**Kick-off: turntable dispensing cell with a six-axis arm**

Makers of small electronic housings still glue lids by hand. They want a floor-standing cell in which an operator loads and unloads a turntable while an arm lays the glue. We expect to sell 60 a year. Buyers want one source of spares, so the arm is ours too.

**The work**
- Plastic lids, 139.4 × 77.4 × 5 mm. The bead is a 120 × 60 mm rectangle, laid at 60 mm/s and within 0.3 mm of its place.
- One lid every 10 s.
- Lid types change often. Their holders must swap without re-teaching the arm.
- Glue comes in 250 ml pressure barrels, 52 mm across, with an S15 × 1.5 nozzle, at up to 4 bar.

**The arm**
- Tool face to ISO 9409-1-31.5-4-M5.
- Buyers will hang other tools on it: 7 kg, with the centre of mass up to 80 mm from the middle of the tool face in any direction.

**The site**
- Cabinet and fixed fittings within 1.5 m wide and 1.2 m deep, cables apart. A 19-inch VESA 100 screen and a keyboard may swing out beyond that.
- Lids loaded standing, 750 to 1,000 mm above the floor.
- 350 kg at most. It is rolled into place, then stands firm on uneven floors.
- 230 V single phase, 3 kW; shop air at 6 bar.
- Dry indoor shop: keep out fingers and chips, not water.

**Safety**
- At an emergency stop no axis may fall and no glue may run.
- Buyers fit their own light curtain; give it a connection.

**Money and means**
- Works cost: 32,000 euros.
- We are a small machine builder with three fitters. There is no budget for dies or moulds.

# The design

**What ten seconds and seven kilograms ask for**

The bead is 2 × (120 + 60) = 360 mm long, so it takes 6 s at 60 mm/s. That leaves 4 s to change lids, find the lid and travel. I allow the turntable 1 s at most. Loading must go on during gluing, so the operator and the needle need separate stations.

The 7 kg tool sets the arm's static load. With the arm stretched level, its centre of mass lies 80 mm beyond the tool face. A stop at peak torque sets the load on the joints and the table.

**Where to glue**

The arm stands behind the dial, 500 mm from its centre. Gluing at the rear nest would be farthest from the operator, but that nest is only 230 mm from the arm's vertical axis. With the head square to the cabinet, the elbow would have to fold to 76°, and it ends at 70°. I glue at the right-hand nest instead, a quarter turn from the loading nest.

The number of stations must then divide by four. Twelve nests of 175 × 112 mm would collide at a radius of 270 mm, and four would need 90° steps. Eight leave 36 mm between their inner corners on a 750 mm dial.

The farthest bead corner asks for 520 mm from the shoulder axis to the wrist centre. Links of 350 and 351 mm, with a 42 mm offset at the elbow, give 704 mm, so the elbow stays well bent.

**A dial that steps quickly and takes new nests**

The dial is 15 mm 6061 plate, faced on both sides so that all nests run at one height. The disc weighs about 17.6 kg, so its inertia is ½ × 17.6 × 0.375² = 1.24 kg·m², or about 1.6 with the nests. A 45° step in 0.6 s needs 4 × 0.785 / 0.6² = 8.7 rad/s², which is 14 N·m. A bought hollow platform with an 18:1 gear and a 750 W servo is rated at 38 N·m. A cam indexer would also step in time, but it fixes the number of stations for good.

Nests are milled from phenolic plate. Each sits on a dowel and a diamond pin, so a new one lands where the old one did. The pocket leaves the lid 0.3 mm of play to each side, which would use up the whole bead tolerance. The head therefore carries a camera and a ring light to find each lid.

**Six axes, load against drive**

I estimate the lower arm at 11 kg, the elbow with its cartridge at 9, the forearm at 4.5 and the wrist at 1.5.

- **J1** carries no weight. Bringing about 9.5 kg·m² to 288°/s in 0.25 s takes 190 N·m, before the rotor's own inertia; the peak is 333.
- **J2:** 9.81 × (7 × 0.865 + 1.5 × 0.70 + 4.5 × 0.60 + 9 × 0.40 + 11 × 0.18) = 151 N·m, against 170 rated.
- **J3:** 9.81 × (7 × 0.515 + 1.5 × 0.35 + 4.5 × 0.25 + 9 × 0.05) = 56 N·m, against 75.
- **J4 and J5:** 7 × 9.81 × 0.162 = 11 N·m, against 17 and 16.
- **J6:** 7 × 9.81 × 0.080 = 5.5 N·m, against 7.

All six use bought strain wave reducers with crossed roller bearings. J1 and J2 each have the same 750 W frameless motor; its hollow shaft lets the harness up through J1. J3 to J5 have ordinary servos on belts. On the J3 axis, a 125 mm servo behind the reducer would stand out 211 mm from the arm's middle, while the covers end at 121.

At J2's 430 N·m peak, twelve M5 screws at 4.6 kN hold only 12 × 4,600 × 0.15 × 0.043 = 356 N·m by friction. Two 6 mm pins back them up at each end of the motor. Those in the reducer's hub are diamond pins, because a spigot already centres it.

**Links without dies**

Milled from solid, the lower arm alone would start as a 194 × 156 × 494 mm billet of 40 kg. The cost aim rules that out, and there is no money for dies. Base, shoulder, lower arm, elbow and forearm are sand-cast in A356 and machined at the seats. The wrist is small enough to mill. Covers are nylon powder prints, which need no mould.

Each fork has the reducer in one cheek and a turned steel hub with a ball bearing in the other. The hub's pilot has 0.3 mm of play, so it settles on the reducer's axis before it is screwed tight. The two bores need no line boring.

**Cabinet and console**

A welded frame would need a jig and a machined top. Sawn 40 × 80 mm profile with brackets needs neither. The 15 mm tabletop is held to the rails round the arm by eleven M8 screws. Four M12 bolts hold the arm. Stopped upright at J2's peak, it also pushes sideways at J2, 0.42 m above the table, with 15.4 × 430 / 9.5 = 700 N (15.4 kg·m is the bracket in the J2 sum). That makes 430 + 0.42 × 700 = 720 N·m; across the corners, one bolt takes 720 / 0.192 = 3.8 kN, little for an M12.

The cell rolls on four 150 kg casters, then stands on M16 levelling feet. Four angles of 6 mm steel tie its corner plates to the floor. They reach 65 mm out, so that a drill gets at their holes, and go on last, where the cell is to stand. Panels and doors are laser-cut sheet steel. Screen and keyboard hang on friction pivots from a pole at the right.

**A valve that shuts by itself**

Air lifts a 24 mm piston with 440 mm² × 0.5 MPa = 220 N. The spring shuts it with 76 N, while 4 bar of glue pushes back on the 4 mm needle with only 5 N. An emergency stop cuts the air, so the needle closes, and a second valve vents the cartridge. Motor power drops and the brakes engage, while controllers and encoders stay on. At J2 the brake holds 3 × 121 = 363 N·m against 151.

**Cables and hoses**

Motor cables run inside, through sleeves of 26.8 mm bore at J1 and 16.8 mm at J4, and through the support hubs at J2, J3 and J5. The harness is clamped on both sides of each joint it crosses. The glue line goes outside from the elbow, the valve air, camera and light lines from the forearm, in loops meant for the whole travel of J4 and J6; this is still to be tested. Outside they are easy to replace, but they can snag; the trial has to show where more guides must go.

**Assembly and service**

The frame comes first, then the tabletop with the platform already hung under it. The arm is built from the base outward. At each fork the inner link goes in first, then its drive and the support hub. The harness is clamped in as the arm grows; the covers come last. Sockets under the base let the whole arm come off. The encoder battery is reached through a hatch, with the encoders still powered. A purge cup, a needle wiper and a needle calibrator stand at the right of the table.

**Check against the brief**

The model that follows has no guarding yet that lets the operator load during gluing. Its release waits for that.

- **Lid every 10 s:** missed until the operator can load during gluing. 6 s of bead, 0.6 s of step and about 2 s of looking and travel make 8.6 s, still to be tested, as long as loading does not trip the light curtain.
- **Bead within 0.3 mm:** to be tested, with the camera correcting.
- **Holders swap without re-teaching:** met, by the pins.
- **Glue barrel and 4 bar:** met. The holder takes the S15 nozzle, and the barrel is rated at 7 bar.
- **Tool load:** met at rated torque on every axis. J2 and J6 have the least in hand.
- **Tool face:** met. The standard has an open 5 mm hole in it; a fixed pin standing out there would ask for a hole in every tool. The pin that sets the flange on its reducer therefore ends 6 mm inside, and a tool can bring its own, as the glue head does. The 4 mm left to the fixed pin are enough: at J6's peak it takes 16 / 0.0315 = 510 N, or 510 / (4 × 5) = 25 N/mm².
- **Floor space:** met, 1,323 × 1,065 mm.
- **Loading height:** met, 867 mm.
- **Mass:** met on an estimate of 300 kg; to be weighed.
- **Rolling and standing:** open until the buyer agrees to a drilled floor; bolted down, the cell stands firm. If the buyer refuses, J2's peak must be limited. The wheels hang 5 mm clear until the feet are wound up. With J2 1.16 m above the floor, a stop at its peak tips the cell with 430 + 1.16 × 700 = 1,240 N·m, and its weight holds at most 300 × 9.81 × 0.39 = 1,150. So the angles hold it too. They pull 0.84 m from the far feet, and even without the weight two of them would take only 1,240 / (2 × 0.84) = 740 N each, little for an M10 anchor. The angles' upright slots hold by friction: two M6 screws at 6 kN give 2 × 6,000 × 0.15 = 1,800 N. Four anchors lie in the box; the buyer must drill the floor for them.
- **Screen:** met, on a VESA 100 plate.
- **Supply:** met. 2.5 kW for the arm, 0.24 for the 24 V supply and under 0.1 for a dial step come to less than 3 kW. Air enters at 6 bar.
- **Fingers and chips:** met. Several of the arm's lids have no gasket, so it must not be washed. In the tabletop, rubber plugs close round the cables, where plain sleeves would leave 20 mm open, and the seven spare M6 holes are blind. The cabinet's floor ends 6 mm from each door strike; that gap faces the ground and is too narrow for a finger.
- **Emergency stop:** met for the glue, by the spring, and for J2 and J6, whose brakes hold 363 N·m against 151 and 0.3 × 80 = 24 against 5.5. Not shown for J3, J4 and J5: their servo brakes must hold at least 0.56, 0.15 and 0.13 N·m at the motor, to be settled with the maker before release. Braking distance to be tested.
- **Light curtain:** met, with a socket. Without a curtain the operator can reach the moving arm, so the socket comes without a bridging plug: the safety relay keeps motor power off until a curtain is connected. Our fitters keep one plug for trial runs. Loading during gluing is missed: in front of the loading nest, a curtain would stop the gluing at every lid; straight behind that nest, the ring light would break its beams. How the operator can load during gluing, with hands kept from the moving arm and dial, has to be worked out.
- **32,000 euros:** not costed. Sand castings, printed covers, sawn profile and a common motor for J1 and J2 serve it.
- **60 a year:** not shown. Three fitters have 3 × 52 / 60 = 2.6 fitter-weeks for each cell, holidays included; the assembly hours have to be worked out.

Two trade-offs remain. The cartridge on the elbow would strike the lower arm, so J3 ends at −105°. J4 and J6 turn more than once round and have no hard stops, so they rely on their encoders. A lost count of turns could wind up their cables; how it is checked after a battery failure must be laid down before release.

design.py (build123d, millimetres) builds the pieces and their assembly, and ends with product, the parts list, where each made piece names the folder of its shop programs. Its other words: bodies: what moves as one, the first standing still; joins: how the copies of a body hold; joints: a tree, each at 0 in the pose drawn; stops: copies that meet at the end of a range; couples: gears, screws, belts and cables; springs: their two ends; cables: drawn only; order: each copy with the way it comes from, and how far; show: about six seconds of the product at work; yearly: how many are made in a year; spec: the ratings, loads, sizes and flows of such a product; drives: what moves each axis; tools: tool points with their payload; tolerances: datums, sizes and fits that matter, by piece. Part 1 of 7:

FILE: design.py
"""Turntable dispensing cell: cabinet, eight-nest dial, six-axis arm, dispensing head and console."""

import math
from collections import defaultdict, namedtuple
from contextlib import contextmanager
from functools import cache

from build123d import *


# ---------------------------------------------------------------- threads and screws
PITCH = {2.5: 0.45, 3: 0.5, 4: 0.7, 5: 0.8, 6: 1, 8: 1.25, 10: 1.5, 12: 1.75, 16: 2}
CLEAR = {2.5: 2.9, 3: 3.4, 4: 4.5, 5: 5.5, 6: 6.6, 8: 9, 10: 11, 12: 13.5}
CAP_HEAD = {2.5: 4.5, 3: 5.5, 4: 7, 5: 8.5, 6: 10, 8: 13, 10: 16, 12: 18, 16: 24}  # ISO 4762
BUTTON_HEAD = {3: 5.7, 4: 7.6, 5: 9.5, 6: 10.5}  # ISO 7380
SUNK_HEAD = 2.24  # ISO 10642, times the thread
HEX_KEY = {2.5: 2, 3: 2.5, 4: 3, 5: 4, 6: 5, 8: 6, 10: 8, 12: 10, 16: 14}
G1_8 = (9.728, 0.907)  # ISO 228
CLINCH_HOLE, LUG, LUG_END = 5.4, 1.6, (16, 0, 2.8)  # for M4 clinch nuts; the earth lugs' thickness, and where their wire enters

# ---------------------------------------------------------------- cabinet
WIDTH, DEPTH = 1200, 900
UNIT = 40  # the profile is 1 x 2 units, with 8 mm slots
FRAME_LOW, POST_LENGTH = 120, 610
FRAME_TOP = FRAME_LOW + POST_LENGTH
LONG_RAIL, SIDE_RAIL = WIDTH - 4 * UNIT, DEPTH - 2 * UNIT
SILL, LINTEL = FRAME_LOW + 2 * UNIT, FRAME_TOP - 2 * UNIT
OPENING, OPENING_Z = LINTEL - SILL, (SILL + LINTEL) / 2
SIDE_SLOT, FRONT_SLOT = (WIDTH - UNIT) / 2, (DEPTH - UNIT) / 2
CROSS_X = 130
SLOT_WIDE, SLOT_LIP, SLOT_DEEP, CORE_HOLE = 8.2, 4, 12.5, 6.8
BRACKET, BRACKET_WIDE, BRACKET_LEG, BRACKET_HOLE = 40, 28, 5, 20
TOP_THICK, OVERHANG, TOP_CORNER = 15, 100, 30
TABLE = FRAME_TOP + TOP_THICK
SHEET, PLATE = 1.5, 2
CORNER_PLATE = (200, 115, 15)
FOOT_IN, CASTER_IN, CASTER_HOLES = (55, 60), (152, 70), (52, 52)  # from the cabinet's corner
CORNER_SCREWS = [(20, 20), (60, 20), (170, 20), (20, 90)]
FLOOR_ANGLE, FLOOR_ANGLE_AT, FLOOR_ANGLE_SCREWS = (60, 130, 65, 6), 105, 30  # width, height, foot and thickness; its middle, from the cabinet's corner
APRON_DEEP, APRON_TAB, APRON_SCREWS = 90, 40, (18, 58)
PANEL_LIP, PANEL_SCREWS = 32, (-170, 170)
Recess = namedtuple("Recess", "x z wide high corner deep")
AIR_RECESS, PANEL_RECESS = Recess(-337, 426, 240, 260, 15, 85), Recess(326, 421, 256, 306, 25, 45)
TOUCH_AT, TOUCH, TOUCH_SCREWS = (-7, 49), (216, 156), (204, 130)  # places in a recess count from its middle
ISOLATOR_AT, ISOLATOR_SCREWS = (26, -104), (48, 48)
PORT_COVER_AT, PORT_COVER, PORT_COVER_SCREWS = (-63, -90), (76, 108), 92
PORTS = {"Guard socket": ((99, -87), 12), "USB socket": ((99, -125), 20)}
AIR_SET_AT, AIR_SET_SCREWS, AIR_GLANDS = (2, 28), [(-20, 45), (20, 45)], [(-85, 85), (95, 85)]
AIR_TUBE, DRY_PORT = 6, (AIR_SET_AT[0] + 24, AIR_SET_AT[1])  # oil-free air leaves backward, between filter and lubricator
DOOR_GAP, HINGE_Z, HINGE_REACH, HINGE_PITCH, HINGE_LEAF = 2, 140, 21, 30, 5
DOOR_LIP, DOOR_SEAL, DOOR_EARTH = 20, 3, (90, 12)
DOOR_WIDE, DOOR_HIGH = SIDE_RAIL / 2 - 2 * DOOR_GAP, OPENING - 2 * DOOR_GAP
LOCK_Y, LOCK_D, LOCK_FLATS, LOCK_CAM_Z, PULL_Y, PULL_HOLE = 30, 19, 16, -UNIT - 3.1, 85, (52, 86)
FAN_AT, FAN_SCREWS, MAINS_AT, AIR_IN_AT = [(-350, 110), (350, 110)], (105, 105), (-420, -150), (-340, -150)
REAR_SCREWS = [(x, way * (OPENING + UNIT) / 2) for x in (-480, 0, 480) for way in (1, -1)]
BUTTON_Y, BUTTON_D = -512, 22
BUTTON_PANEL, BUTTON_POCKET = 5, 54  # IEC 60947-5-1 operators clamp 1 to 6
BUTTONS = {"Black button": -385, "Green button": -303, "Red button": 316, "Emergency stop": 398}
TOP_BRACKETS = [(sx * x, y, sx * way) for sx in (1, -1) for x, way in ((CROSS_X + UNIT / 2, 1), (SIDE_SLOT - UNIT / 2, -1)) for y in (-240, 240)]
TOP_SCREWS = [(sx * CROSS_X, y) for sx in (1, -1) for y in (250, 320, 390)] + [(x, FRONT_SLOT) for x in (-190, -80, 0, 80, 190)]  # into the rails round the arm
SPARE_TAPS = [*[(x, y) for x in (-550, -485) for y in (-195, -110)], (0, -405), (0, -475), (150, -240)]
CONSOLE_HOLE, SERVICE_HOLE, TOP_HOLE, LINTEL_HOLE = (540, -325), (445, 290), 24, 15
CONSOLE_CABLES, SERVICE_CABLES = [(0, 3, 5), (0, -3, 4)], [(1, 0, 3), (-3, 5, 3)]  # where each cable passes its hole's plug, and its diameter
FRONT_EARTH, REAR_EARTH, FLOOR_EARTH, GEAR_EARTH, TOP_EARTH = (60, 20), (-60, 20), (40, -40), (125, 200), (60, 100)

# ---------------------------------------------------------------- in the cabinet
FLOOR_SCREWS = (-300, 300)
CONTROLLER_AT, CONTROLLER, PC_AT, PC = (350, 160), (380, 420, 190), (380, -220), (260, 190, 90)
GEAR_PLATE = (680, LINTEL - SILL + 36)  # places on it count from the middle of its foot
DIN_RAILS, DIN_LENGTH, DIN_MIDDLE, DUCTS, WINDOW_X, WINDOW = (360, 200), 420, -110, (280, 110), 140, (70, 60, 10)
DIN_UNITS = {"Breaker": (0, -280, 36, 85, 70, 12), "Contactor": (0, -230, 45, 80, 90, 12), "Safety relay": (0, -175, 45, 100, 115, 6), "Power supply": (0, -110, 60, 110, 120, 12),
             "Network switch": (0, -50, 30, 100, 80, 12), "Brake relay": (0, -15, 22, 80, 70, 6), "Mains terminals": (0, 40, 70, 70, 45, 6),
             "PLC": (1, -220, 150, 90, 80, 12), "Terminal block": (1, -90, 88, 70, 45, 6), "Earth bar": (1, 20, 106, 70, 45, 6)}  # rail, place, width, height, depth, terminal pitch
DIAL_DRIVE_AT, SOLENOID_AT, DUMP_VALVE_AT, REGULATOR_AT, VALVE_BOARD_AT = (250, 340), (130, 60), (205, 60), (280, 60), (220, 190)
VALVE_BOARD, ENCODER_BOARD, BOARD_THICK, BOARD_MARGIN, STANDOFF = (90, 60), (72, 50), 1.6, 4, 20
ENCODER_HEADERS, CONTROLLER_HEADER, CELL_AT, CELL_PEGS = [(x, y) for y in (-13, -21) for x in (-17, 0, 17)], (0, -5), (0, 8), (46.5, -12)

# ---------------------------------------------------------------- dial
DIAL_Y, DIAL_D, DIAL_THICK, DIAL_TOP, DIAL_BORE, DIAL_BOLTS, STATIONS = -170, 750, 15, 850, 80, 130, 8
NEST, NEST_R, NEST_POCKET, NEST_SCREWS, NEST_DOWELS = (175, 112, 25), 270, (140, 78, 8), 110, 70
NEST_CORNER, NEST_LEAD, NEST_LEAD_ANGLE, FINGER_NOTCH, NEST_SILL = 4.5, 2, 30, (50, 15), 18
DOWEL_IN = 10
SPARE_ROW, SPARE_SIDE = range(205, 331, 25), 64
PLATFORM, PLATFORM_HIGH, PLATFORM_FACE, PLATFORM_FLANGE, PLATFORM_SCREWS, PLATFORM_MOTOR, HUB_R = 200, 62, 52, 12, 170, 75, 75
PINION_HUB, PINION_HUB_LOW, PINION_HUB_LONG, PINION_SLIT, PINION_PLAY = 44, 4, 12, 1.5, 0.02  # the slit hub by which the platform clamps the motor's shaft
PINION_SCREW, PINION_SCREW_AT, PINION_KEY_HOLE = (5, 16), (14.5, 6), 10  # its screw, the seat of the head, and the way to it through the case
SPACER = DIAL_TOP - DIAL_THICK - FRAME_TOP + PLATFORM_FACE - PLATFORM_HIGH
HOME_R = 170
STAND, STAND_AT, STAND_WALL, PURGE_AT = (110, 120, 100), (400, 125), 8, (15, 20)
WIPER, WIPER_AT, CALIBRATOR, CALIBRATOR_AT, CALIBRATOR_POST = (46, 250, 92), (482, 200), (100, 85, 28), (395, 238), (70, 60, 98)

# ---------------------------------------------------------------- console
POLE_AT, POLE_D, POLE_TOP, POLE_FOOT_Z, POLE_FOOT_D, POLE_BOLTS = (645, -342), 35, 1153, 722, 84, 68
POLE_ANGLE, POLE_ANGLE_SCREWS = (90, 70, 10, 90), (-28, 0, 28)
COLLAR_HIGH, COLLAR_REACH, LINK_LENGTH, LINK_WIDE, LINK_THICK = 28, 50, 150, 40, 20
TRAY_COLLAR, TRAY_ANGLES, MONITOR_COLLAR, MONITOR_ANGLES = 761, (-45, -45, -38, 0), 1044, (0, 30, -50, -90)
TRAY, TRAY_SHEET, TRAY_HEAD_D, TRAY_SCREWS = (470, 186, 15), 2.5, 64, 44
MONITOR, VESA, VESA_BACK, VESA_UP, VESA_SHEET = (386, 318, 40), 100, 40, 70, 3  # VESA MIS-D 100
FRICTION_WASHER, FRICTION_GAP, WASHER_M8 = (8.4, 24), 2, (8.4, 16, 1.6)  # in each pivot
BUSH_D, BUSH_FLANGE, PIVOT_SEAT, PIVOT_SUNK_D = 10, (15, 1), 9, 18
SWING, SWING_PIN, SWING_PIN_R, SWING_GROOVE = 90, 4, 15.5, (4.5, 4)  # a pin in a groove ends each pivot's swing to either side
TILT_AT, TILT_BORE, TILT_NOSE, CLEVIS_HIGH = (-19, 30), 8.2, 12, 30  # the monitor's tilt axis (y, z), from the last pivot

# ---------------------------------------------------------------- arm; in each link x is forward, y to its left, z up
ARM_Y, ARM_PLATE, ARM_BOLTS, ARM_DOWELS, HARNESS_HOLE = 330, (220, 220, 20), 136, 190, 110
SHOULDER_HEIGHT, LOWER_LENGTH, ELBOW_OFFSET, FOREARM_LENGTH, FLANGE_REACH = 399, 350, 42, 351, 82
J1, J2, J3 = 18.5, 32, 30
J5, J6 = 90 - J2 - J3, J1
DRAFT, WALL = 1.5, 7
FOAM, GASKET = 1.5, 1  # the covers' seals, free and squeezed
BASE_R, BASE_WAIST, BASE_HEIGHT, FOOT_SIDE, FOOT_THICK = 124, 112, 212, 210, 20
FOOT_CLAMPS = 192  # holes in the foot's corners, by which the casting is screwed to the mill
HATCH, HATCH_HOLE, HATCH_X, HATCH_Z, HATCH_SCREWS = (108, 80), (80, 56), 126, 64, (92, 64)
CONNECTOR_PLATE, CONNECTOR_RECESS, CONNECTOR_EARTH, BASE_AIR = (163, 3), 6, (-34, -20), [(36, 16), (36, -16)]  # under the base
BASE_SOCKETS = {"Power": (32, 16, [(0, 0)]), "Control": (20, 9, [(0, 40), (0, -40)])}  # thread, cable, places
SHOULDER_LOW, SHOULDER_FLOOR, PLINTH_TOP, LID_R, LID_HIGH, LID_SCREWS = 214, 226, 258, 60, 21, 108
STOP_R, STOP_Z, BASE_FLOOR = 95, 204, 26
J2_STOP, J3_STOP, J3_BUFFERS, J5_STOP = (100, 253), (58, 257), (140, 339), (36, 130)  # radii and angles of the hard stops, met just past each range
J3_TRACK, J3_TRACK_DEEP = (90, 132), 1.5  # a ring milled in the elbow's side seats the buffers and lets the stop screw pass
FRONT_BUFFER, FRONT_BUFFER_STUD, FRONT_BUFFER_DOWN = (20, 6), (6, 8), 30  # on the front of the lower arm's crotch; it lands on the plinth and ends J2 forward
J2_CLEAR = 137  # the lower arm's cheeks clear the plinth up to this angle
SHOULDER_EARTHS, LOWER_EARTHS, ELBOW_EARTHS, FOREARM_EARTH = [(40, 273), (38, 290)], [(29, 258), (34, 272)], [(-30, 28), (30, 28)], (305, -26)  # a screw for the wire that comes, and one for the wire that goes on
PLINTH_PLUGS, PLINTH_PLUG_Z, ZERO_MARK = (-32, -110), 225, (2, 1)
NECK, FORK_IN, FORK_OUT, CHEEK_OUT, LOWER_OUT = 61.5, 63, 97, 125, 121  # half widths
BARREL_R, ELBOW_R, ELBOW_SWEEP, CROTCH_X, CROTCH_RUN, CROTCH_DROP = 78, 66, 139, 13, 42, 100
FLARE_Z, FLARE_LEAN, FLARE_SLOPE, COVER_SLOPE = 110, 23, 31, 52  # where the lower arm widens from neck to fork
ARM_HIGH, ELBOW_HALF, ELBOW_BOSS, ELBOW_FRONT, FOREARM_REAR = 58, 56, 61, 175, 176
ELBOW_COVER_BACK, ELBOW_COVER_LOW, ELBOW_COVER_Z, ELBOW_COVER_END = -52, -50, 36, 72
ELBOW_PAD, ELBOW_PAD_AT = (40, 22, 3), (-50, -18)
ELBOW_LUG = (9, 16)  # width and depth of the lugs for the cover's screws, slim so that they freeze before the wall
WRIST_HALF, WRIST_R, WRIST_FACE, NOSE_END = 29, 47, 46, 73
PRONG_IN, PRONG_OUT, PRONG_COVER, SCOOP_X, SCOOP_R = 30, 42, 55, 208, 72
PLUG_PLATE, PLUG_PLATE_X, PLUG_PLATE_Z, PLUG_PLATE_SCREWS, PLUG_Y, AIR_PORTS = (40, 74), 214, 54, (32, 66), 22, (12, 10)
WRIST_LID, WRIST_LID_X, WRIST_LID_Z, WRIST_LID_SCREWS = (46, 36), 15, 43, 36
HOLDER_Z, HOLDER_X, HOLDER_SCREWS, CARTRIDGE_Z, CARTRIDGE_D = 60, 58, [(88, 22), (88, -22)], 100, 52
NOZZLE = (15, 1.5)  # cartridge thread S15 x 1.5
CLIP_HIGH, CLIP_REACH, FOREARM_CLIP, HEAD_CLIP = 26, 13, (244, -5), (-14, -70)

# side outlines, as (x, z, radius) of the circles that they run round; a negative radius is a hollow
CHEEK = [(0, SHOULDER_HEIGHT, BARREL_R), (-140, 305, -80), (-54, 240, 8), (54, 240, 8), (140, 305, -80)]
CHEEK_COVER = [(0, SHOULDER_HEIGHT, BARREL_R), (-140, 305, -80), (-41, 275, 21), (41, 275, 21), (140, 305, -80)]
LOWER = [(0, 0, BARREL_R), (195, 150, -160), (0, LOWER_LENGTH, ELBOW_R), (325, 120, 400)]
ELBOW = [(215, ARM_HIGH - 22, 22), (-70, ARM_HIGH - 22, 22), (0, -ELBOW_OFFSET, 60), (60, 110, 200), (215, -24, 22)]
FOREARM = [(FOREARM_LENGTH, 0, WRIST_R), (230, -142, 200), (160, ARM_HIGH - 4, 4), (160, 4 - ARM_HIGH, 4), (230, 142, 200)]
FOREARM_COVER = [(FOREARM_LENGTH, 0, WRIST_R - 1.1), (230, -142, 198.9), (189, 43.9, 13), (189, -43.9, 13), (230, 142, 198.9)]
WRIST = [(WRIST_FACE - 6, 39, 6), (0, 0, WRIST_R), (-26, 0, 36), (0, 0, WRIST_R), (WRIST_FACE - 6, -39, 6)]
CHEEK_SCREWS = [(way * x, z) for way in (1, -1) for x, z in ((55, 444), (62, 363), (52, 285))]
LOWER_SCREWS = [(0, 406), (52, 322), (40, 240), (-56, 330), (-60, 240), (-63, 140)]
FOREARM_SCREWS = [(x, way * z) for way in (1, -1) for x, z in ((191, 51), (275, 47), (377, 31))]
ELBOW_SCREWS = [(x, way * 45) for way in (1, -1) for x in (-36, 48)]

# ---------------------------------------------------------------- the arm's drives
Bolts = namedtuple("Bolts", "circle count m start")
Gear = namedtuple("Gear", "flange thick pilot pilot_long hub reach bolts hub_bolts grip back spigot shaft stub bore")
GEAR_40 = Gear(126, 15, 100, 17, 96, 37, Bolts(115, 12, 5, 15), Bolts(86, 12, 5, 15), 11, 14, 60, 39, 0, 34)
GEAR_25 = Gear(96, 10, 78, 12, 62, 30, Bolts(87, 8, 4, 22.5), Bolts(46, 8, 6, 22.5), 12, 2.5, 0, 12, 20, 0)
GEAR_20 = Gear(90, 9, 72, 12, 64, 20, Bolts(81, 6, 4, 0), Bolts(54, 6, 4, 30), 9, 2.5, 50, 30, -26, 24)
GEAR_17 = Gear(70, 6, 56, 5.5, 42, 11, Bolts(63, 6, 3, 0), Bolts(32, 6, 4, 0), 7.5, 1.5, 0, 8, 9, 0)
GEAR_14 = Gear(55, 7, 42, 11, 40, 15, Bolts(49, 4, 3, 45), Bolts(31.5, 2, 3, 90), 8, 2, 30, 7, 0, 0)
DRIVE_DOWELS, FLANGE_DOWELS, FLANGE_SCREWS = Bolts(86, 2, 6, 0), Bolts(31.5, 2, 5, 0), Bolts(11, 4, 3, 45)  # in the hubs of sizes 40 and 14
DRIVE_DOWEL_ZONE, TOOL_DOWEL_ZONE = 0.018, 0.02  # position of the holes for round dowels: from each motor's housing into the web, and from the tool into the flange
J1_TURN = 45  # of the J1 drive in the base, which brings its lead to a window of the web
J1_BOLTS = Bolts(80, 8, 6, 0)
Bearing = namedtuple("Bearing", "bore outside wide")
B688, B6807, B6808, B6810, B6815 = Bearing(8, 16, 5), Bearing(35, 47, 7), Bearing(40, 52, 7), Bearing(50, 65, 7), Bearing(75, 95, 10)
B6706, B6806, B6901 = Bearing(30, 37, 4), Bearing(30, 42, 7), Bearing(12, 24, 6)
# The belt-driven reducers are input-shaft units: a ball bearing in the hub and one in the case take the belt's pull, one on each side of the cam. Number, size and height of each
INPUT_BEARINGS = {GEAR_25: ((6901, B6901, -23), (6901, B6901, 7.5)), GEAR_20: ((6806, B6806, -19), (6706, B6706, 6.5)), GEAR_17: ((688, B688, -10), (688, B688, 0))}
INPUT_LIP, INPUT_BOSS = 1, 4  # the boss round the case's bearing is so much higher and wider
RING_THICK, RING_GROOVE, RING_WIDE, RING_LAND = 1.5, 0.7, 2.6, 1.5  # snap rings behind the support bearings
Motor = namedtuple("Motor", "outside stator gap winding front long shield bearing end brake screws reach bore core_angle exit slot")
BIG_MOTOR = Motor(95.5, 76, 54, (11, 45), 9, 50, 8, B6808, 39, 68, Bolts(61, 3, 3, 30), 24, 34, 90, -44, 13)
SMALL_MOTOR = Motor(41.96, 38, 22, (16, 40), 10, 58, 6, B688, 7, 38, Bolts(32, 3, 2.5, 30), 9, 0, 330, -50, 9)
BRAKE_LONG, ENCODER_LONG, CORE_WAY, SPRING_GAP = 16, 7, 4.4, 1.5
LEAD_GROMMET, TAG_Z, TAG_SUNK, J6_EARTH, J6_CLAMP_Y, J6_LEAD_GROOVE = 4, -29, 3.5, (-13, 0), 13, (10, 20.5, 28)
SLEEVE_GAP, SLEEVE_WALL = 2, 1.6
Plug = namedtuple("Plug", "pitch long engaged socket")
MOTOR_PLUG, J6_PLUG, PLUG_POLES, SOCKET_FOOT = Plug(4.2, 20, 10, 24), Plug(3, 14, 6, 17), (7, 2), (7, 2.5)  # wire-to-wire housings of 14 poles
J1_SOCKET_AT, J2_SOCKET_AT, J6_SOCKET_AT = (10, 52), (-36, 228), (257, 32)  # their mouths: on the base bracket, in the lower arm, in the forearm
Clamp = namedtuple("Clamp", "bore m pitch high wide")
CLAMPS = {"Base clamp": Clamp(26, 4, 34, 32, 10), "Elbow clamp": Clamp(19, 4, 27, 25, 10), "Forearm clamp": Clamp(16, 4, 24, 22, 9), "Lead clamp": Clamp(7, 2.5, 12, 10, 6)}
BRACKET_SHEET, BASE_BRACKET, BASE_BRACKET_SCREWS, BASE_CLAMP_Z, BASE_SPACER = 3, (48, 70, 22), (28, 14), 56, 25  # the bracket's width, height and foot
ELBOW_BRACKET, ELBOW_BRACKET_Z, ELBOW_CLAMP_Y, FOREARM_CLAMP_X, LEAD_CLAMP_X = (30, 40, 19), -10, -30, 192, 279  # the bracket's width, its head's, and its foot
GUARD, GUARD_RELIEF, GUARD_SCREWS, GUARD_POST, COMB_Z, COMB, COMB_EAR, SQUEEZE = 2.5, 1, (30, 150), 10, 31, (66, 10, 6.5), 3, 0.4  # the harness's guard and clamp at J2
STRAND_D = {"J1": 9, "J2": 9, "J3": 8, "J4": 7, "J5": 7, "J6": 7, "user": 6, "valve air": 4, "cartridge air": 4, "earth": 3.4}
COMB_LANES = {"J6": -26, "user": -19, "J5": -12, "J3": -4, "J2": 5, "J4": 13.5, "cartridge air": 19.5, "valve air": 24, "earth": 28.5}
Servo = namedtuple("Servo", "side long pilot bolts shaft stub")
SERVO_40, SERVO_60, SERVO_80 = Servo(40, 86, 30, Bolts(46, 4, 4, 45), 8, 15), Servo(60, 125, 50, Bolts(70, 4, 5, 45), 14, 30), Servo(80, 140, 70, Bolts(90, 4, 6, 45), 19, 25)
Hub = namedtuple("Hub", "seat flange thick pilot inside shoulder bearing bore bolts")
J2_HUB = Hub(78, 116, 8, 96, FORK_IN, NECK - 1, B6815, 62, Bolts(106, 6, 5, 0))
J3_HUB = Hub(76, 86, 6, 66, FORK_IN, ELBOW_BOSS - 1, B6810, 42, Bolts(76, 4, 4, 45))
J5_HUB = Hub(36, 62, 3, 48, PRONG_IN, WRIST_HALF - 0.5, B6807, 27, Bolts(55, 4, 3, 45))
J2_SEAT, J3_SEAT, J5_SEAT, WEB = 88, 76, 36, 10
J1_SEAT, J4_SEAT = SHOULDER_LOW - GEAR_40.thick, FOREARM_REAR - GEAR_20.thick
J1_WEB, J2_WEB = (seat - GEAR_40.reach - BIG_MOTOR.long - BIG_MOTOR.shield for seat in (J1_SEAT, J2_SEAT))
J3_MOTOR, J3_PLATE_SCREWS, J3_PULLEY = (-24, 172), [(-22, 44), (24, 44), (41, 14)], 92
J4_DROP, J4_MOTOR, J4_WALL, J4_FLOOR, J4_LEGS, J4_PULLEY = 50.4, 115, 138, 153, [(27, -27), (-27, -27)], 122  # a 222 belt on 32 and 48 teeth wants 50.4
TAKE_UP = 3  # each belt's motor slides so far in its slots
J5_MOTOR, J5_PLATE_SCREWS, J5_PULLEY = 242, [(0, 29), (0, -29)], 43
J6_SEAT = WRIST_FACE + 4
Pulley = namedtuple("Pulley", "teeth pitch wide bore flanged")  # only the motors' pulleys have flanges, so that a slack belt slides off
PULLEYS = {"J3 motor pulley": Pulley(24, 5, 14, SERVO_60.shaft, True), "J3 pulley": Pulley(24, 5, 14, GEAR_25.shaft, False),
           "Wrist motor pulley": Pulley(32, 3, 8, SERVO_40.shaft, True), "J4 pulley": Pulley(48, 3, 8, GEAR_20.shaft, False), "J5 pulley": Pulley(28, 3, 8, GEAR_17.shaft, False)}
BOND = 0.04  # play of a seat that is set with retaining compound
SADDLE_EAR, SADDLE_WINDOW, SADDLE_FOOT = 2, (36, 17), 5
CONNECTOR_SCREWS = Bolts(154, 4, 4, 22.5)
TOOL_BOSS, TOOL_RECESS, TOOL_DEEP, TOOL_BOLTS, TOOL_THICK = 40, 20, 6, Bolts(31.5, 4, 5, 45), 10  # ISO 9409-1-31.5-4-M5

# ---------------------------------------------------------------- dispensing head, from the flange's face, square to the cabinet
HEAD_PLATE, HEAD_FRONT, UPRIGHT, UPRIGHT_X, UPRIGHT_SCREWS = (52, 10), -85, (106, 112, 10), -9, (-16, 16)
CAMERA_AT, CAMERA, CAMERA_LOW, CAMERA_ARM_Z, ARM_SCREWS = (-32, -238), (29, 29, 42), -36, -38, (-42, -22)
LIGHT, LIGHT_TOP, LIGHT_SCREWS = (150, 96, 25), -110, [(-10, 62), (10, 62)]
VALVE_AT, VALVE_SIDE, VALVE_TIES, VALVE_SCREWS = (22, -113, -9), 36, (28, 28), [(-8, -82), (8, -82)]
VALVE_CAP, AIR_BODY, FLUID_BODY, ADAPTER, TIP_LONG = 14, 74, 19.5, 11, 36  # heights, from the top down
PILOT_D, PILOT_IN = 14, 2  # the seal retainer and the seat each stand in two blocks, and centre them
SPRING_OUTER, SPRING_WIRE, SPRING_COILS, SPRING_FREE = 18, 2, 9, 65  # shuts with 76 N
CYLINDER, CYLINDER_LOW, PISTON_LOW, AIR_PORT, NEEDLE_D, STROKE = 24, -74, -66, -70, 4, 2


# ================================================================ sketches, places and cutters

UP, DOWN = (0, 0, 1), (0, 0, -1)
ON_FLOOR = (Align.CENTER, Align.CENTER, Align.MIN)
HANGING = (Align.CENTER, Align.CENTER, Align.MAX)


def slope(degrees):
    return math.tan(math.radians(degrees))


def polar(r, degrees):
    return r * math.cos(math.radians(degrees)), r * math.sin(math.radians(degrees))


def around(bolts, centre=(0, 0)):
    return shifted([polar(bolts.circle / 2, bolts.start + 360 * k / bolts.count) for k in range(bolts.count)], centre)


def corners(dx, dy, centre=(0, 0)):
    return shifted([(sx * dx / 2, sy * dy / 2) for sx in (1, -1) for sy in (1, -1)], centre)


def pair(dx, dy, centre=(0, 0)):
    return shifted([(dx / 2, dy / 2), (-dx / 2, -dy / 2)], centre)


def shifted(spots, by):
    return [(u + by[0], v + by[1]) for u, v in spots]


def on_x(x, way, spots=((0, 0),)):
    """Places on a face across x that looks this way, from (y, z)."""
    return [Location(Plane((x, y, z), x_dir=(0, 0, 1), z_dir=(way, 0, 0))) for y, z in spots]


def on_y(y, way, spots=((0, 0),)):
    """Places on a face across y, from (x, z)."""
    return [Location(Plane((x, y, z), x_dir=(1, 0, 0), z_dir=(0, way, 0))) for x, z in spots]


def on_z(z, way, spots=((0, 0),)):
    return [Location(Plane((x, y, z), x_dir=(1, 0, 0), z_dir=(0, 0, way))) for x, y in spots]


def side(y):
    """A link's side plane at y: x forward, z up."""
    return Plane.XZ.offset(-y)


def band(circles, inset=0):
    """The outline that runs anticlockwise round circles (x, y, radius), like a belt round its pulleys."""
    rings = [(Vector(x, y), r - inset) for x, y, r in circles]
    touch = []
    for (a, ra), (b, rb) in zip(rings, rings[1:] + rings[:1]):
        way = math.atan2(b.Y - a.Y, b.X - a.X) - math.acos((ra - rb) / (b - a).length)
        touch.append((way, Vector(math.cos(way), math.sin(way))))
    edges = []
    for k, (centre, r) in enumerate(rings):
        (come, first), (go, last) = touch[k - 1], touch[k]
        turn = (go - come) % math.tau if r > 0 else -((come - go) % math.tau)
        middle = Vector(math.cos(come + turn / 2), math.sin(come + turn / 2))
        following, next_r = rings[(k + 1) % len(rings)]
        edges += [Edge.make_three_point_arc(centre + first * r, centre + middle * r, centre + last * r), Edge.make_line(centre + last * r, following + last * next_r)]
    return Face(Wire(edges))


def turned(points):
    """A half section for revolving about z, from (radius, z) or (radius, z, chamfer)."""
    line = []
    for k, (r, z, *bevel) in enumerate(points):
        here = Vector(r, 0, z)
        near = [Vector(p[0], 0, p[1]) for p in (points[k - 1], points[(k + 1) % len(points)])]
        line += [here + (p - here).normalized() * bevel[0] for p in near] if bevel else [here]
    return Face(Wire.make_polygon(line))


def blended(points):
    """A cast half section, from (radius, z) or (radius, z, fillet)."""
    face = turned([p[:2] for p in points])
    for r, z, blend in (p for p in points if len(p) > 2):
        face = face.fillet_2d(blend, [face.vertices().sort_by_distance((r, 0, z))[0]])
    return face


def spun(points):
    return Solid.revolve(turned(points), 360, Axis.Z)


def block(x, y, z):
    """A box between two values of each of x, y and z."""
    x, y, z = sorted(x), sorted(y), sorted(z)
    return Solid.make_box(x[1] - x[0], y[1] - y[0], z[1] - z[0], Plane((x[0], y[0], z[0])))


def drilled(d, depth, above=0):
    return spun([(0, above), (d / 2, above), (d / 2, -depth), (0, -depth)])


def pointed(d, depth):
    """A blind hole that ends in the drill's point."""
    return spun([(0, 0), (d / 2, 0), (d / 2, -depth), (0, -depth - d / 2 * slope(20))])


def bored(d, depth, lead=0.5, above=0):
    """A seat, with its lead-in."""
    mouth = [(0, above), (d / 2 + lead, above)] if above else [(0, 0)]
    return spun([*mouth, (d / 2 + lead, 0), (d / 2, -lead), (d / 2, -depth), (0, -depth)])


def tapped(m, depth, run_on=2):
    """A blind thread; the tap drill runs on for so many pitches."""
    core, end = (m - PITCH[m]) / 2, depth + run_on * PITCH[m]
    return spun([(0, 0), (m / 2, 0), (m / 2, -depth), (core, -depth), (core, -end), (0, -end - core * slope(20))])


def counterbored(m, sunk, depth):
    return spun([(0, 0), (CAP_HEAD[m] / 2 + 0.5, 0), (CAP_HEAD[m] / 2 + 0.5, -sunk), (CLEAR[m] / 2, -sunk), (CLEAR[m] / 2, -depth), (0, -depth)])


def countersunk(m, depth):
    mouth = SUNK_HEAD * m / 2
    return spun([(0, 0), (mouth, 0), (CLEAR[m] / 2, CLEAR[m] / 2 - mouth), (CLEAR[m] / 2, -depth), (0, -depth)])


def zero_mark():
    """A drilled spot; a pair of them lines up at an axis's zero."""
    d, deep = ZERO_MARK
    return spun([(0, 1), (d / 2, 1), (d / 2, -deep), (0, -deep - d / 2 * slope(31))])


def on_round(r, degrees, z):
    """A place on a cylinder about z, looking outward."""
    return Rot(0, 0, degrees) * on_x(r, 1, [(0, z)])[0]


def flat_bore(d, low, high):
    """A bore, or a shaft's end, with a driving flat."""
    return drilled(d, high - low).moved(Pos(0, 0, high)) - block((d / 2 - flat_of(d), d), (-d, d), (low, high))


def flat_of(d):
    return 0.5 if d < 10 else 1


def cut(tool, places=(Pos(),)):
    with Locations(*places):
        add(tool, mode=Mode.SUBTRACT)


def grow(feature, places=(Pos(),)):
    with Locations(*places):
        add(feature)


def flanged(a, b, thick, high, relief=2, plane=Plane.XY):
    """Folds the sheet's edge from a to b up at a radius of one thickness; the sheet lies on the left."""
    start, end = (plane.from_local_coords(p) for p in (a, b))
    long, bend = (end - start).length, 2 * thick
    edge = Location(Plane(start, x_dir=end - start, z_dir=plane.z_dir))
    cut(block((0, long), (-1, bend), (0, thick)), [edge])
    for x in (-relief, long) if relief else ():
        cut(block((x, x + relief), (-1, bend + thick), (0, thick)), [edge])
    across = Plane((0, bend, bend), x_dir=(0, 1, 0), z_dir=(1, 0, 0))
    curve = (Solid.make_cylinder(bend, long, across) - Solid.make_cylinder(thick, long, across)) & block((0, long), (0, bend), (0, bend))
    grow(curve + block((0, long), (0, thick), (bend, high)), [edge])


# ================================================================ standard parts


def shank(m, length):
    return [(m / 2, -length, min(0.12 * m, 0.6)), (0, -length)]


@cache
def make_cap_screw(m, length):
    with BuildPart() as screw:
        revolve(turned([(0, m), (CAP_HEAD[m] / 2, m, 0.1 * m), (CAP_HEAD[m] / 2, 0), (m / 2, 0), *shank(m, length)]), Axis.Z)
        with BuildSketch(Plane.XY.offset(m)):
            RegularPolygon(HEX_KEY[m] / 2, 6, major_radius=False)
        extrude(amount=-0.55 * m, mode=Mode.SUBTRACT)
    return screw.part


@cache
def make_button_screw(m, length):
    r, high = BUTTON_HEAD[m] / 2, 0.55 * m
    with BuildPart() as screw:
        revolve(turned([(0, high), (0.41 * r, high), (0.9 * r, 0.4 * high), (r, 0.15 * high), (r, 0), (m / 2, 0), *shank(m, length)]), Axis.Z)
        with BuildSketch(Plane.XY.offset(high)):
            RegularPolygon(0.3 * m, 6, major_radius=False)
        extrude(amount=-0.7 * high, mode=Mode.SUBTRACT)
    return screw.part


@cache
def make_sunk_screw(m, length):
    r = SUNK_HEAD * m / 2
    with BuildPart() as screw:
        revolve(turned([(0, 0), (r, 0), (m / 2, m / 2 - r), (m / 2, -length, 0.1 * m), (0, -length)]), Axis.Z)
        with BuildSketch():
            RegularPolygon(0.3 * m, 6, major_radius=False)
        extrude(amount=-0.44 * m, mode=Mode.SUBTRACT)
    return screw.part


@cache
def make_set_screw(m, length):
    with BuildPart() as screw:
        revolve(turned([(0, 0), (m / 2, 0), *shank(m, length)]), Axis.Z)
        with BuildSketch():
            RegularPolygon(m / 4, 6, major_radius=False)
        extrude(amount=-0.78 * m, mode=Mode.SUBTRACT)
    return screw.part


@cache
def make_stud(m, length):
    with BuildPart() as stud:
        revolve(turned([(0, 0), (m / 2, 0), (m / 2, length, 0.12 * m), (0, length)]), Axis.Z)
    return stud.part


@cache
def make_clinch_nut():
    with BuildPart() as nut:
        revolve(turned([(2, -0.9), (CLINCH_HOLE / 2, -0.9), (CLINCH_HOLE / 2, 0), (3.95, 0), (3.95, 2), (2, 2)]), Axis.Z)
    return nut.part


@cache
def make_earth_lug():
    """A ring terminal on its toothed washer."""
    end, _, axis = LUG_END
    with BuildPart() as lug:
        extrude(band([(0, 0, 5), (end - 8, 0, 2.6)]), amount=LUG, dir=UP)
        grow(drilled(5.4, 9), on_x(end, 1, [(0, axis)]))
        cut(drilled(3.5, 2), on_x(end, 1, [(0, axis)]))
        cut(drilled(5.3, LUG), on_z(LUG, 1))
    return lug.part


@cache
def make_nut(m, flats, high):
    with BuildPart() as nut:
        with BuildSketch():
            RegularPolygon(flats / 2, 6, major_radius=False)
            Circle(m / 2, mode=Mode.SUBTRACT)
        extrude(amount=high)
        revolve(turned([(0, 0), (0.58 * flats, 0, 0.06 * flats), (0.58 * flats, high, 0.06 * flats), (0, high)]), Axis.Z, mode=Mode.INTERSECT)
    return nut.part


@cache
def make_lock_nut():
    """M8, with a nylon insert under its crown."""
    with BuildPart() as nut:
        add(make_nut(8, 13, 6.8))
        revolve(turned([(4, 6.8), (6.1, 6.8), (6.1, 8.3), (5.2, 9.2), (4, 9.2)]), Axis.Z)
    return nut.part


@cache
def make_dowel(d, length):
    with BuildPart() as dowel:
        revolve(turned([(0, 0), (d / 2, 0, 0.1 * d), (d / 2, length, 0.1 * d), (0, length)]), Axis.Z)
    return dowel.part


@cache
def make_diamond_pin(d, length):
    """Its top is relieved along x, so that it only clocks the part; it is set with retaining compound."""
    with BuildPart() as pin:
        add(make_dowel(d - BOND, length))
        with BuildSketch(Plane.XY.offset(length)):
            Circle(d)
            Polygon((0.4 * d, 0), (0, 0.7 * d), (-0.4 * d, 0), (0, -0.7 * d), align=None, mode=Mode.SUBTRACT)
        extrude(amount=-min(DOWEL_IN, length / 2), mode=Mode.SUBTRACT)
    return pin.part


@cache
def make_ring(bore, outside, long):
    """Spacers, springs, stators and magnet rings."""
    with BuildPart() as ring:
        with BuildSketch():
            Circle(outside / 2)
            Circle(bore / 2, mode=Mode.SUBTRACT)
        extrude(amount=long)
    return ring.part


@cache
def make_o_ring(bore, cord):
    with BuildPart() as ring:
        Torus((bore + cord) / 2, cord / 2)
    return ring.part


def seat_of(bearing):
    """The bore that an outer ring slides into, so that no force goes through the balls."""
    return bearing.outside + 0.02


def journal_of(bearing):
    """The shaft that an inner ring is pressed on (k5 to m5)."""
    return bearing.bore + (0.02 if bearing.bore > 45 else 0.01 if bearing.bore > 10 else 0.006)


def race(bearing, play=0):
    """The inner ring's outside with its raceway, from the top down"""
    deep, middle = 0.08 * (bearing.outside - bearing.bore), bearing.wide / 2
    r = bearing.bore / 2 + 2 * deep + play
    return [(r, middle + deep), (r - deep, middle), (r, middle - deep)]


@cache
def make_inner_ring(bearing):
    track, bore = race(bearing), bearing.bore / 2
    with BuildPart() as ring:
        revolve(turned([(bore, 0), (bore, bearing.wide), (track[0][0], bearing.wide), *track, (track[0][0], 0)]), Axis.Z)
    return ring.part


@cache
def make_outer_ring(bearing):
    """With its balls and seals, which stand back from the faces."""
    track, rim, wide = race(bearing, 0.05), bearing.outside / 2 - 0.16 * (bearing.outside - bearing.bore), bearing.wide
    inside = track[0][0]
    with BuildPart() as ring:
        revolve(turned([(inside, 0.3), (rim, 0.3), (rim, 0), (bearing.outside / 2, 0), (bearing.outside / 2, wide), (rim, wide), (rim, wide - 0.3), (inside, wide - 0.3), *track]), Axis.Z)
    return ring.part


@cache
def make_snap_ring(bearing):
    groove = bearing.bore - 2 * RING_GROOVE
    with BuildPart() as ring:
        add(make_ring(groove, groove + 2 * RING_WIDE, RING_THICK))
        cut(block((0, groove), (-1.5, 1.5), (0, RING_THICK)))
    return ring.part


@cache
def make_wave_washer(bearing):
    outside, strip = bearing.outside - 0.4, 0.3
    bow = SPRING_GAP + 0.2 - strip
    r = (outside ** 2 / 4 + bow ** 2) / (2 * bow)
    with BuildPart() as washer:
        with BuildSketch(Plane.XZ):
            with Locations((0, r + strip)):
                Circle(r + strip)
                Circle(r, mode=Mode.SUBTRACT)
        extrude(amount=outside, both=True)
        add(make_ring(outside - 0.3 * (bearing.outside - bearing.bore), outside, 2 * SPRING_GAP), mode=Mode.INTERSECT)
    return washer.part


@cache
def make_shaft_seal(shaft, outside, wide):
    r, rim = shaft / 2 - 0.2, outside / 2 + 0.1
    with BuildPart() as seal:
        revolve(turned([(rim, 0), (rim, wide), (r + 1, wide), (r, 2), (r, 1), (r + 1.5, 1), (r + 2.2, wide - 1.5), (rim - 1.5, wide - 1.5), (rim - 1.5, 0)]), Axis.Z)
    return seal.part


@cache
def make_gland(thread, hole, long=14):
    """A cable gland, bulkhead union or panel socket; its thread points to -z."""
    with BuildPart() as gland:
        revolve(turned([(hole / 2, -long), (thread / 2, -long), (thread / 2, 0), (thread / 2 + 3, 0), (thread / 2 + 3, 3), (thread / 2 + 1, 3), (thread / 2 + 1, 8, 1), (hole / 2, 8)]), Axis.Z)
    return gland.part


@cache
def make_base_plug(thread):
    """Keyed; its coupling ring screws over the socket's nose."""
    r = thread / 2
    with BuildPart() as plug:
        revolve(turned([(r + 1, 3), (r + 3.5, 3, 0.5), (r + 3.5, 16, 0.5), (r + 1, 16), (r + 1, 34), (0.7 * r, 42), (0, 42), (0, 8), (r + 1, 8)]), Axis.Z)
    return plug.part


def plug_section(plug):
    return [poles * plug.pitch + 1.2 for poles in PLUG_POLES]


def socket_screws(plug):
    return [(x, plug_section(plug)[0] / 2 + 4) for x in (-4, 4 - plug.socket)]


def silos(plug, wall):
    """Each contact has a silo of its own; two corner ones are round, as a key."""
    with BuildSketch(Plane.YZ) as sketch:
        with Locations((0, plug_section(plug)[1] / 2)):
            grid = GridLocations(plug.pitch, plug.pitch, *PLUG_POLES).local_locations
        with Locations(*grid[2:]):
            Rectangle(plug.pitch - wall, plug.pitch - wall)
        with Locations(*grid[:2]):
            Circle((plug.pitch - wall) / 2)
    return sketch.sketch


@cache
def make_socket(plug):
    """It lies on z = 0, with its mouth at x = 0 and its foot to +y."""
    wide, thick = plug_section(plug)
    with BuildPart() as socket:
        add(block((-plug.socket, 0), (-wide / 2, wide / 2), (0, thick)))
        add(block((-plug.socket, 0), (0, wide / 2 + SOCKET_FOOT[0]), (0, SOCKET_FOOT[1])))
        extrude(silos(plug, 0.5), amount=-plug.engaged - 0.2, mode=Mode.SUBTRACT)
        cut(drilled(CLEAR[3], SOCKET_FOOT[1]), on_z(SOCKET_FOOT[1], 1, socket_screws(plug)))
        with BuildSketch(Plane.XZ):  # catch
            Polygon((-4, thick), (-1.5, thick), (-4, thick + 0.8), align=None)
        extrude(amount=2, both=True)
    return socket.part


@cache
def make_plug(plug):
    (wide, thick), back = plug_section(plug), plug.long - plug.engaged
    with BuildPart() as housing:
        add(block((0, back), (-wide / 2, wide / 2), (0.8, thick)))  # it stands clear of the socket's seat
        extrude(silos(plug, 0.7), amount=-plug.engaged)
        with BuildSketch(Plane.XZ):  # latch
            Polygon(*[(x, thick + z) for x, z in ((back - 2, 0), (back, 0), (back, 2.2), (-6.5, 2.2), (-6.5, 1), (-4.1, 0.2), (-4.1, 1.2), (back - 2, 1.2))], align=None)
        extrude(amount=2.5, both=True)
    return housing.part


@cache
def make_clamp(clamp):
    """Two screws draw its halves together; the strands run along y. One piece here"""
    with BuildPart() as halves:
        with BuildSketch():
            SlotCenterToCenter(clamp.pitch, clamp.wide)
        extrude(amount=clamp.high)
        cut(drilled(clamp.bore, clamp.wide), on_y(clamp.wide / 2, 1, [(0, clamp.high / 2)]))
        cut(drilled(CLEAR[clamp.m], clamp.high), on_z(clamp.high, 1, pair(clamp.pitch, 0)))
    return halves.part


@cache
def make_pivot_bush():
    flange, thick = BUSH_FLANGE
    with BuildPart() as bush:
        revolve(turned([(4.03, 0.5), (BUSH_D / 2 + 0.02, 0.5, 0.3), (BUSH_D / 2 + 0.02, PIVOT_SEAT), (flange / 2, PIVOT_SEAT), (flange / 2, PIVOT_SEAT + thick), (4.03, PIVOT_SEAT + thick)]), Axis.Z)
    return bush.part


@cache
def make_earth_tag():
    with BuildPart() as tag:
        extrude(band([(0, 0, 3), (0, 6, 1.2)]), amount=0.8, dir=UP)
        cut(drilled(3.2, 0.8), on_z(0.8, 1))
    return tag.part


def make_release_button():
    """Its cap lies inside a guard ring."""
    with BuildPart() as button:
        revolve(turned([(0, 3), (5, 3), (5, 6), (8, 6, 0.5), (8, 0), (6, 0), (6, -12), (4, -12), (4, -14), (0, -14)]), Axis.Z)
    return button.part

@cache
def make_hose_clip():
    """A guide on a post; the lines run along x, and its screw stands to -y."""
    with BuildPart() as clip:
        extrude(band([(0, 0, 5), (0, -CLIP_REACH, 5)]), amount=3, dir=UP)
        add(drilled(8, CLIP_HIGH).moved(Pos(0, 0, CLIP_HIGH)))
        grow(drilled(16, 10), on_x(5, 1, [(0, CLIP_HIGH)]))
        cut(drilled(10, 12), on_x(6, 1, [(0, CLIP_HIGH)]))
        cut(drilled(CLEAR[4], 3), on_z(3, 1, [(0, -CLIP_REACH)]))
    return clip.part


@cache
def make_push_fitting(m, tube):
    """A straight push-in fitting."""
    with BuildPart() as fitting:
        revolve(turned([(1, -4), (m / 2, -4), (m / 2, 0), (tube / 2 + 2.2, 0), (tube / 2 + 2.2, 9, 0.5), (tube / 2 + 1, 9), (tube / 2 + 1, 11), (tube / 2 + 0.1, 11), (tube / 2 + 0.1, 2), (1, 2)]), Axis.Z)
    return fitting.part


def make_air_union():
    """A push-in fitting with a barb for the tube behind the plate."""
    with BuildPart() as union:
        add(make_push_fitting(5, 4))
        revolve(turned([(1, -4), (1.5, -4), (1.5, -8), (1.9, -8), (1.4, -11), (1, -11)]), Axis.Z)
    return union.part


@cache
def make_blanking_plug():
    with BuildPart() as plug:
        revolve(turned([(0, -4), (2.5, -4), (2.5, 0), (4, 0), (4, 4, 0.5), (0, 4)]), Axis.Z)
        with BuildSketch(Plane.XY.offset(4)):
            RegularPolygon(1.25, 6, major_radius=False)
        extrude(amount=-2.5, mode=Mode.SUBTRACT)
    return plug.part


@cache
def make_grommet(hole, long, bore):
    r = hole / 2
    with BuildPart() as grommet:
        revolve(turned([(bore / 2, 1.5), (r + 1, 1.5, 0.5), (r + 1, 0), (r, 0), (r, -long), (r + 1, -long), (r + 1, -long - 1.5, 0.5), (bore / 2, -long - 1.5)]), Axis.Z)
    return grommet.part


def make_cable_plug(holes):
    """Rubber, slit to each hole, so that a cable goes in with its connector on."""
    with BuildPart() as plug:
        add(make_grommet(TOP_HOLE, TOP_THICK, 0))
        for x, y, d in holes:
            cut(drilled(d, TOP_THICK + 3), on_z(1.5, 1, [(x, y)]))
    return plug.part


def make_window_edging():
    wide, high, corner = WINDOW
    with BuildPart() as edging:
        for z, thick, lap in ((0, 1.5, 1), (-PLATE, PLATE, 0), (-PLATE - 1.5, 1.5, 1)):
            with BuildSketch(Plane.XY.offset(z)):
                RectangleRounded(wide + 2 * lap, high + 2 * lap, corner + lap)
                RectangleRounded(wide - 4, high - 4, corner - 2, mode=Mode.SUBTRACT)
            extrude(amount=thick)
    return edging.part


@cache
def make_harness_saddle():
    """It takes the strands in two layers."""
    wide, high = SADDLE_WINDOW
    with BuildPart() as saddle:
        add(block((-32, 32), (-5, 5), (0, SADDLE_EAR)))
        add(block((-wide / 2 - 3, wide / 2 + 3), (-5, 5), (0, SADDLE_FOOT + high + 2)))
        cut(block((-wide / 2, wide / 2), (-5, 5), (SADDLE_FOOT, SADDLE_FOOT + high)))
        cut(drilled(CLEAR[5], SADDLE_EAR), on_z(SADDLE_EAR, 1, pair(53.4, 0)))
    return saddle.part


def board_holes(size):
    return corners(size[0] - 2 * BOARD_MARGIN, size[1] - 2 * BOARD_MARGIN)


def bare_board(size):
    with BuildPart() as board:
        with BuildSketch():
            Rectangle(*size)
            with Locations(*board_holes(size)):
                Circle(1.6, mode=Mode.SUBTRACT)
        extrude(amount=BOARD_THICK)
    return board.part


def make_valve_board():
    return bare_board(VALVE_BOARD)


def make_encoder_board():
    with BuildPart() as board:
        add(bare_board(ENCODER_BOARD))
        cut(drilled(2.6, BOARD_THICK), on_z(BOARD_THICK, 1, pair(*CELL_PEGS, CELL_AT)))  # for the cell's holder
    return board.part


# ================================================================ cabinet


def slots():
    """The profile's six slots: each place looks out of its face."""
    return [Pos(sx * UNIT / 2, sy * UNIT / 2) * Rot(0, 0, -90 * sx) for sx in (1, -1) for sy in (1, -1)] + [Pos(0, UNIT), Pos(0, -UNIT) * Rot(0, 0, 180)]


@cache
def profile_section():
    half = [(SLOT_WIDE / 2, 0), (SLOT_WIDE / 2, -SLOT_LIP), (9, -SLOT_LIP), (9, -8), (4.5, -SLOT_DEEP)]
    with BuildSketch() as section:
        RectangleRounded(UNIT, 2 * UNIT, 2)
        with Locations(*slots()):
            Polygon(*half[::-1], *[(-x, y) for x, y in half], align=None, mode=Mode.SUBTRACT)
        with Locations(*pair(0, UNIT)):
            Circle(CORE_HOLE / 2, mode=Mode.SUBTRACT)
        Polygon((17, -8), (17, 8), (10, 8), (4.5, 13), (-4.5, 13), (-10, 8), (-17, 8), (-17, -8), (-10, -8), (-4.5, -13), (4.5, -13), (10, -8), align=None, mode=Mode.SUBTRACT)
        with Locations(*corners(UNIT - 11, 2 * UNIT - 11)):
            Rectangle(6, 6, mode=Mode.SUBTRACT)
    return section.sketch


@cache
def make_post():
    with BuildPart() as post:
        extrude(profile_section(), amount=POST_LENGTH)
        cut(drilled(8, 20), on_z(0, -1, pair(0, UNIT)))
    return post.part


@cache
def make_long_rail():
    with BuildPart() as rail:
        extrude(profile_section(), amount=LONG_RAIL)
    return rail.part


def make_front_lintel():
    with BuildPart() as rail:
        add(make_long_rail())
        cut(drilled(LINTEL_HOLE, UNIT), on_x(UNIT / 2, 1, [(0, LONG_RAIL / 2)]))  # for the buttons' leads
    return rail.part


@cache
def make_side_rail():
    with BuildPart() as rail:
        extrude(profile_section(), amount=SIDE_RAIL)
    return rail.part


@cache
def make_slot_cover(length):
    """z = 0 is the profile's face, x runs along the slot."""
    with BuildPart() as strip:
        with BuildSketch(Plane.YZ):
            Polygon((4.1, 0), (-4.1, 0), (-4.1, -4), (-4.8, -4), (-3.1, -5.5), (-3.1, -1), (3.1, -1), (3.1, -5.5), (4.8, -4), (4.1, -4), align=None)
        extrude(amount=length / 2, both=True)
    return strip.part


@cache
def make_t_nut(m):
    half = [(3.9, -1), (3.9, -SLOT_LIP), (8, -SLOT_LIP), (8, -7.5), (5, -10.5)]
    with BuildPart() as nut:
        with BuildSketch(Plane.YZ):
            Polygon(*half, *[(-y, z) for y, z in half[::-1]], align=None)
        extrude(amount=9, both=True)
        cut(drilled(m, 11))
    return nut.part


@cache
def make_bracket():
    """Its legs lie along +x and +z."""
    with BuildPart() as bracket:
        with BuildSketch(Plane.XZ):
            Polygon((0, 0), (BRACKET, 0), (BRACKET, BRACKET_LEG), (BRACKET_LEG, BRACKET), (0, BRACKET), align=None)
        extrude(amount=BRACKET_WIDE / 2, both=True)
        cut(block((BRACKET_LEG, BRACKET), (3 - BRACKET_WIDE / 2, BRACKET_WIDE / 2 - 3), (BRACKET_LEG, BRACKET)))
        cut(drilled(CLEAR[8], BRACKET_LEG), on_z(BRACKET_LEG, 1, [(BRACKET_HOLE, 0)]) + on_x(BRACKET_LEG, 1, [(0, BRACKET_HOLE)]))
    return bracket.part


@cache
def make_corner_plate():
    """The cabinet's corner is the origin; turned over, it fits the other hand."""
    long, wide, thick = CORNER_PLATE
    with BuildPart() as plate:
        with BuildSketch():
            RectangleRounded(long, wide, 3, align=Align.MIN)
        extrude(amount=thick)
        cut(drilled(CLEAR[8], thick), on_z(thick, 1, CORNER_SCREWS))
        cut(drilled(16, thick), on_z(thick, 1, [FOOT_IN]))
        cut(drilled(6, thick), on_z(thick, 1, corners(*CASTER_HOLES, CASTER_IN)))
        cut(tapped(6, 12), on_y(0, -1, pair(FLOOR_ANGLE_SCREWS, 0, (FLOOR_ANGLE_AT, thick / 2))))
    return plate.part


@cache
def make_foot():
    with BuildPart() as foot:
        revolve(turned([(0, 0), (40, 0, 2), (40, 16, 3), (14, 28), (8, 32), (8, 145, 1), (0, 145)]), Axis.Z)
    return foot.part


@cache
def make_caster():
    """Its plate's top is z = 0; the wheel trails to +x."""
    axle = (26, -68)
    with BuildPart() as caster:
        with BuildSketch():
            RectangleRounded(CASTER_HOLES[0] + 16, CASTER_HOLES[1] + 16, 6)
        extrude(amount=-4)
        cut(drilled(CLEAR[6], 4), on_z(0, 1, corners(*CASTER_HOLES)))
        add(drilled(52, 16).moved(Pos(0, 0, -4)))
        add(slab([(*axle, 12), (18, -24, 8), (-16, -24, 8), (-14, -44, 10)], -20, 20))
        cut(block((-40, 60), (-17, 17), (-24, -100)))
        add(slab([(-16, -21, 2), (-36, -27, 2), (-50, -37, 2), (-34, -33, -2), (-18, -26, 2)], -15, 15))  # brake pedal
        grow(spun([(0, 19), (6, 19), (6, 15), (32, 15, 4), (32, -15, 4), (6, -15), (6, -19), (0, -19)]), on_y(0, 1, [axle]))
    return caster.part


@cache
def make_floor_angle():
    """Its foot is anchored clear of the cabinet, where a drill can reach; its slots follow the levelling feet."""
    wide, high, foot, thick = FLOOR_ANGLE
    with BuildPart() as angle:
        add(block((-wide / 2, wide / 2), (0, high), (0, thick)))
        flanged((-wide / 2, 0), (wide / 2, 0), thick, foot, 0)
        cut(drilled(CLEAR[10], thick), on_y(0, -1, [(0, foot - 20)]))
        with BuildSketch():
            with Locations(*pair(FLOOR_ANGLE_SCREWS, 0, (0, FRAME_LOW - CORNER_PLATE[2] / 2))):
                SlotCenterToCenter(12, CLEAR[6], rotation=90)
        extrude(amount=thick, mode=Mode.SUBTRACT)
    return angle.part


PLATFORM_BOLTS = corners(PLATFORM_SCREWS, PLATFORM_SCREWS, (0, DIAL_Y))
SERVICE_SCREWS = pair(0, 90, STAND_AT) + pair(0, 200, WIPER_AT) + pair(40, 0, CALIBRATOR_AT)


def make_tabletop():
    with BuildPart() as top:
        with BuildSketch() as outline:
            with Locations((0, -OVERHANG / 2)):
                Rectangle(WIDTH, DEPTH + OVERHANG)
            fillet(outline.vertices().group_by(Axis.Y)[0], TOP_CORNER)
            for d, at in ((HARNESS_HOLE, (0, ARM_Y)), (2 * HUB_R + 4, (0, DIAL_Y)), (TOP_HOLE, CONSOLE_HOLE), (TOP_HOLE, SERVICE_HOLE), *[(BUTTON_D + 0.5, (x, BUTTON_Y)) for x in BUTTONS.values()]):
                with Locations(at):
                    Circle(d / 2, mode=Mode.SUBTRACT)
        extrude(amount=TOP_THICK)
        cut(drilled(BUTTON_POCKET, TOP_THICK - BUTTON_PANEL), on_z(0, -1, [(x, BUTTON_Y) for x in BUTTONS.values()]))
        cut(countersunk(8, TOP_THICK), on_z(TOP_THICK, 1, TOP_SCREWS))
        cut(tapped(8, 10), on_z(0, -1, PLATFORM_BOLTS))
        cut(tapped(8, 11, 1.6), on_z(0, -1, [(x + way * BRACKET_HOLE, y) for x, y, way in TOP_BRACKETS]))
        cut(tapped(5, 10), on_z(0, -1, [TOP_EARTH]))
        cut(pointed(8, DOWEL_IN + 0.5), on_z(TOP_THICK, 1, pair(ARM_DOWELS, 0, (0, ARM_Y))))
        cut(tapped(6, 10), on_z(TOP_THICK, 1, SPARE_TAPS))  # blind, so that nothing falls into the cabinet
        for d, spots in ((12.5, [(-HOME_R, DIAL_Y)]), (CLEAR[12], corners(ARM_BOLTS, ARM_BOLTS, (0, ARM_Y))), (CLEAR[5], SERVICE_SCREWS)):
            cut(drilled(d, TOP_THICK), on_z(TOP_THICK, 1, spots))
    return top.part


# Sheet pieces lie on z = 0 with their seen face down, and fold up. Upright, their y is the product's z.

FRONT_STUD, DOOR_STUD = on_y(SHEET - OPENING / 2, 1, [FRONT_EARTH]), on_y(SHEET - DOOR_HIGH / 2, 1, [DOOR_EARTH])


def make_front_panel():
    x, y = LONG_RAIL / 2 - 1, OPENING / 2
    with BuildPart() as panel:
        add(block((-x, x), (-y, y), (0, SHEET)))
        for way in (1, -1):
            flanged((way * (x - BRACKET - 6), way * y), (-way * (x - BRACKET - 6), way * y), SHEET, PANEL_LIP)
            cut(drilled(CLEAR[5], SHEET), on_y(way * y, way, [(at, UNIT / 2) for at in PANEL_SCREWS]))
        cut(drilled(5, SHEET), FRONT_STUD)
        with BuildSketch():
            for recess in (AIR_RECESS, PANEL_RECESS):
                with Locations((-recess.x, recess.z - OPENING_Z)):
                    RectangleRounded(recess.wide, recess.high, recess.corner)
        extrude(amount=SHEET, mode=Mode.SUBTRACT)
    return panel.part


def make_rear_panel():
    with BuildPart() as panel:
        with BuildSketch():
            RectangleRounded(LONG_RAIL, OPENING + 1.5 * UNIT, 4)
        extrude(amount=SHEET)
        cut(drilled(CLEAR[5], SHEET), on_z(SHEET, 1, REAR_SCREWS))
        for at in FAN_AT:
            cut(drilled(114, SHEET), on_z(SHEET, 1, [at]))
            cut(drilled(CLEAR[4], SHEET), on_z(SHEET, 1, corners(*FAN_SCREWS, at)))
        cut(drilled(20.5, SHEET), on_z(SHEET, 1, [MAINS_AT]))
        cut(drilled(12.5, SHEET), on_z(SHEET, 1, [AIR_IN_AT]))
        cut(drilled(5, SHEET), on_z(SHEET, 1, [REAR_EARTH]))
    return panel.part
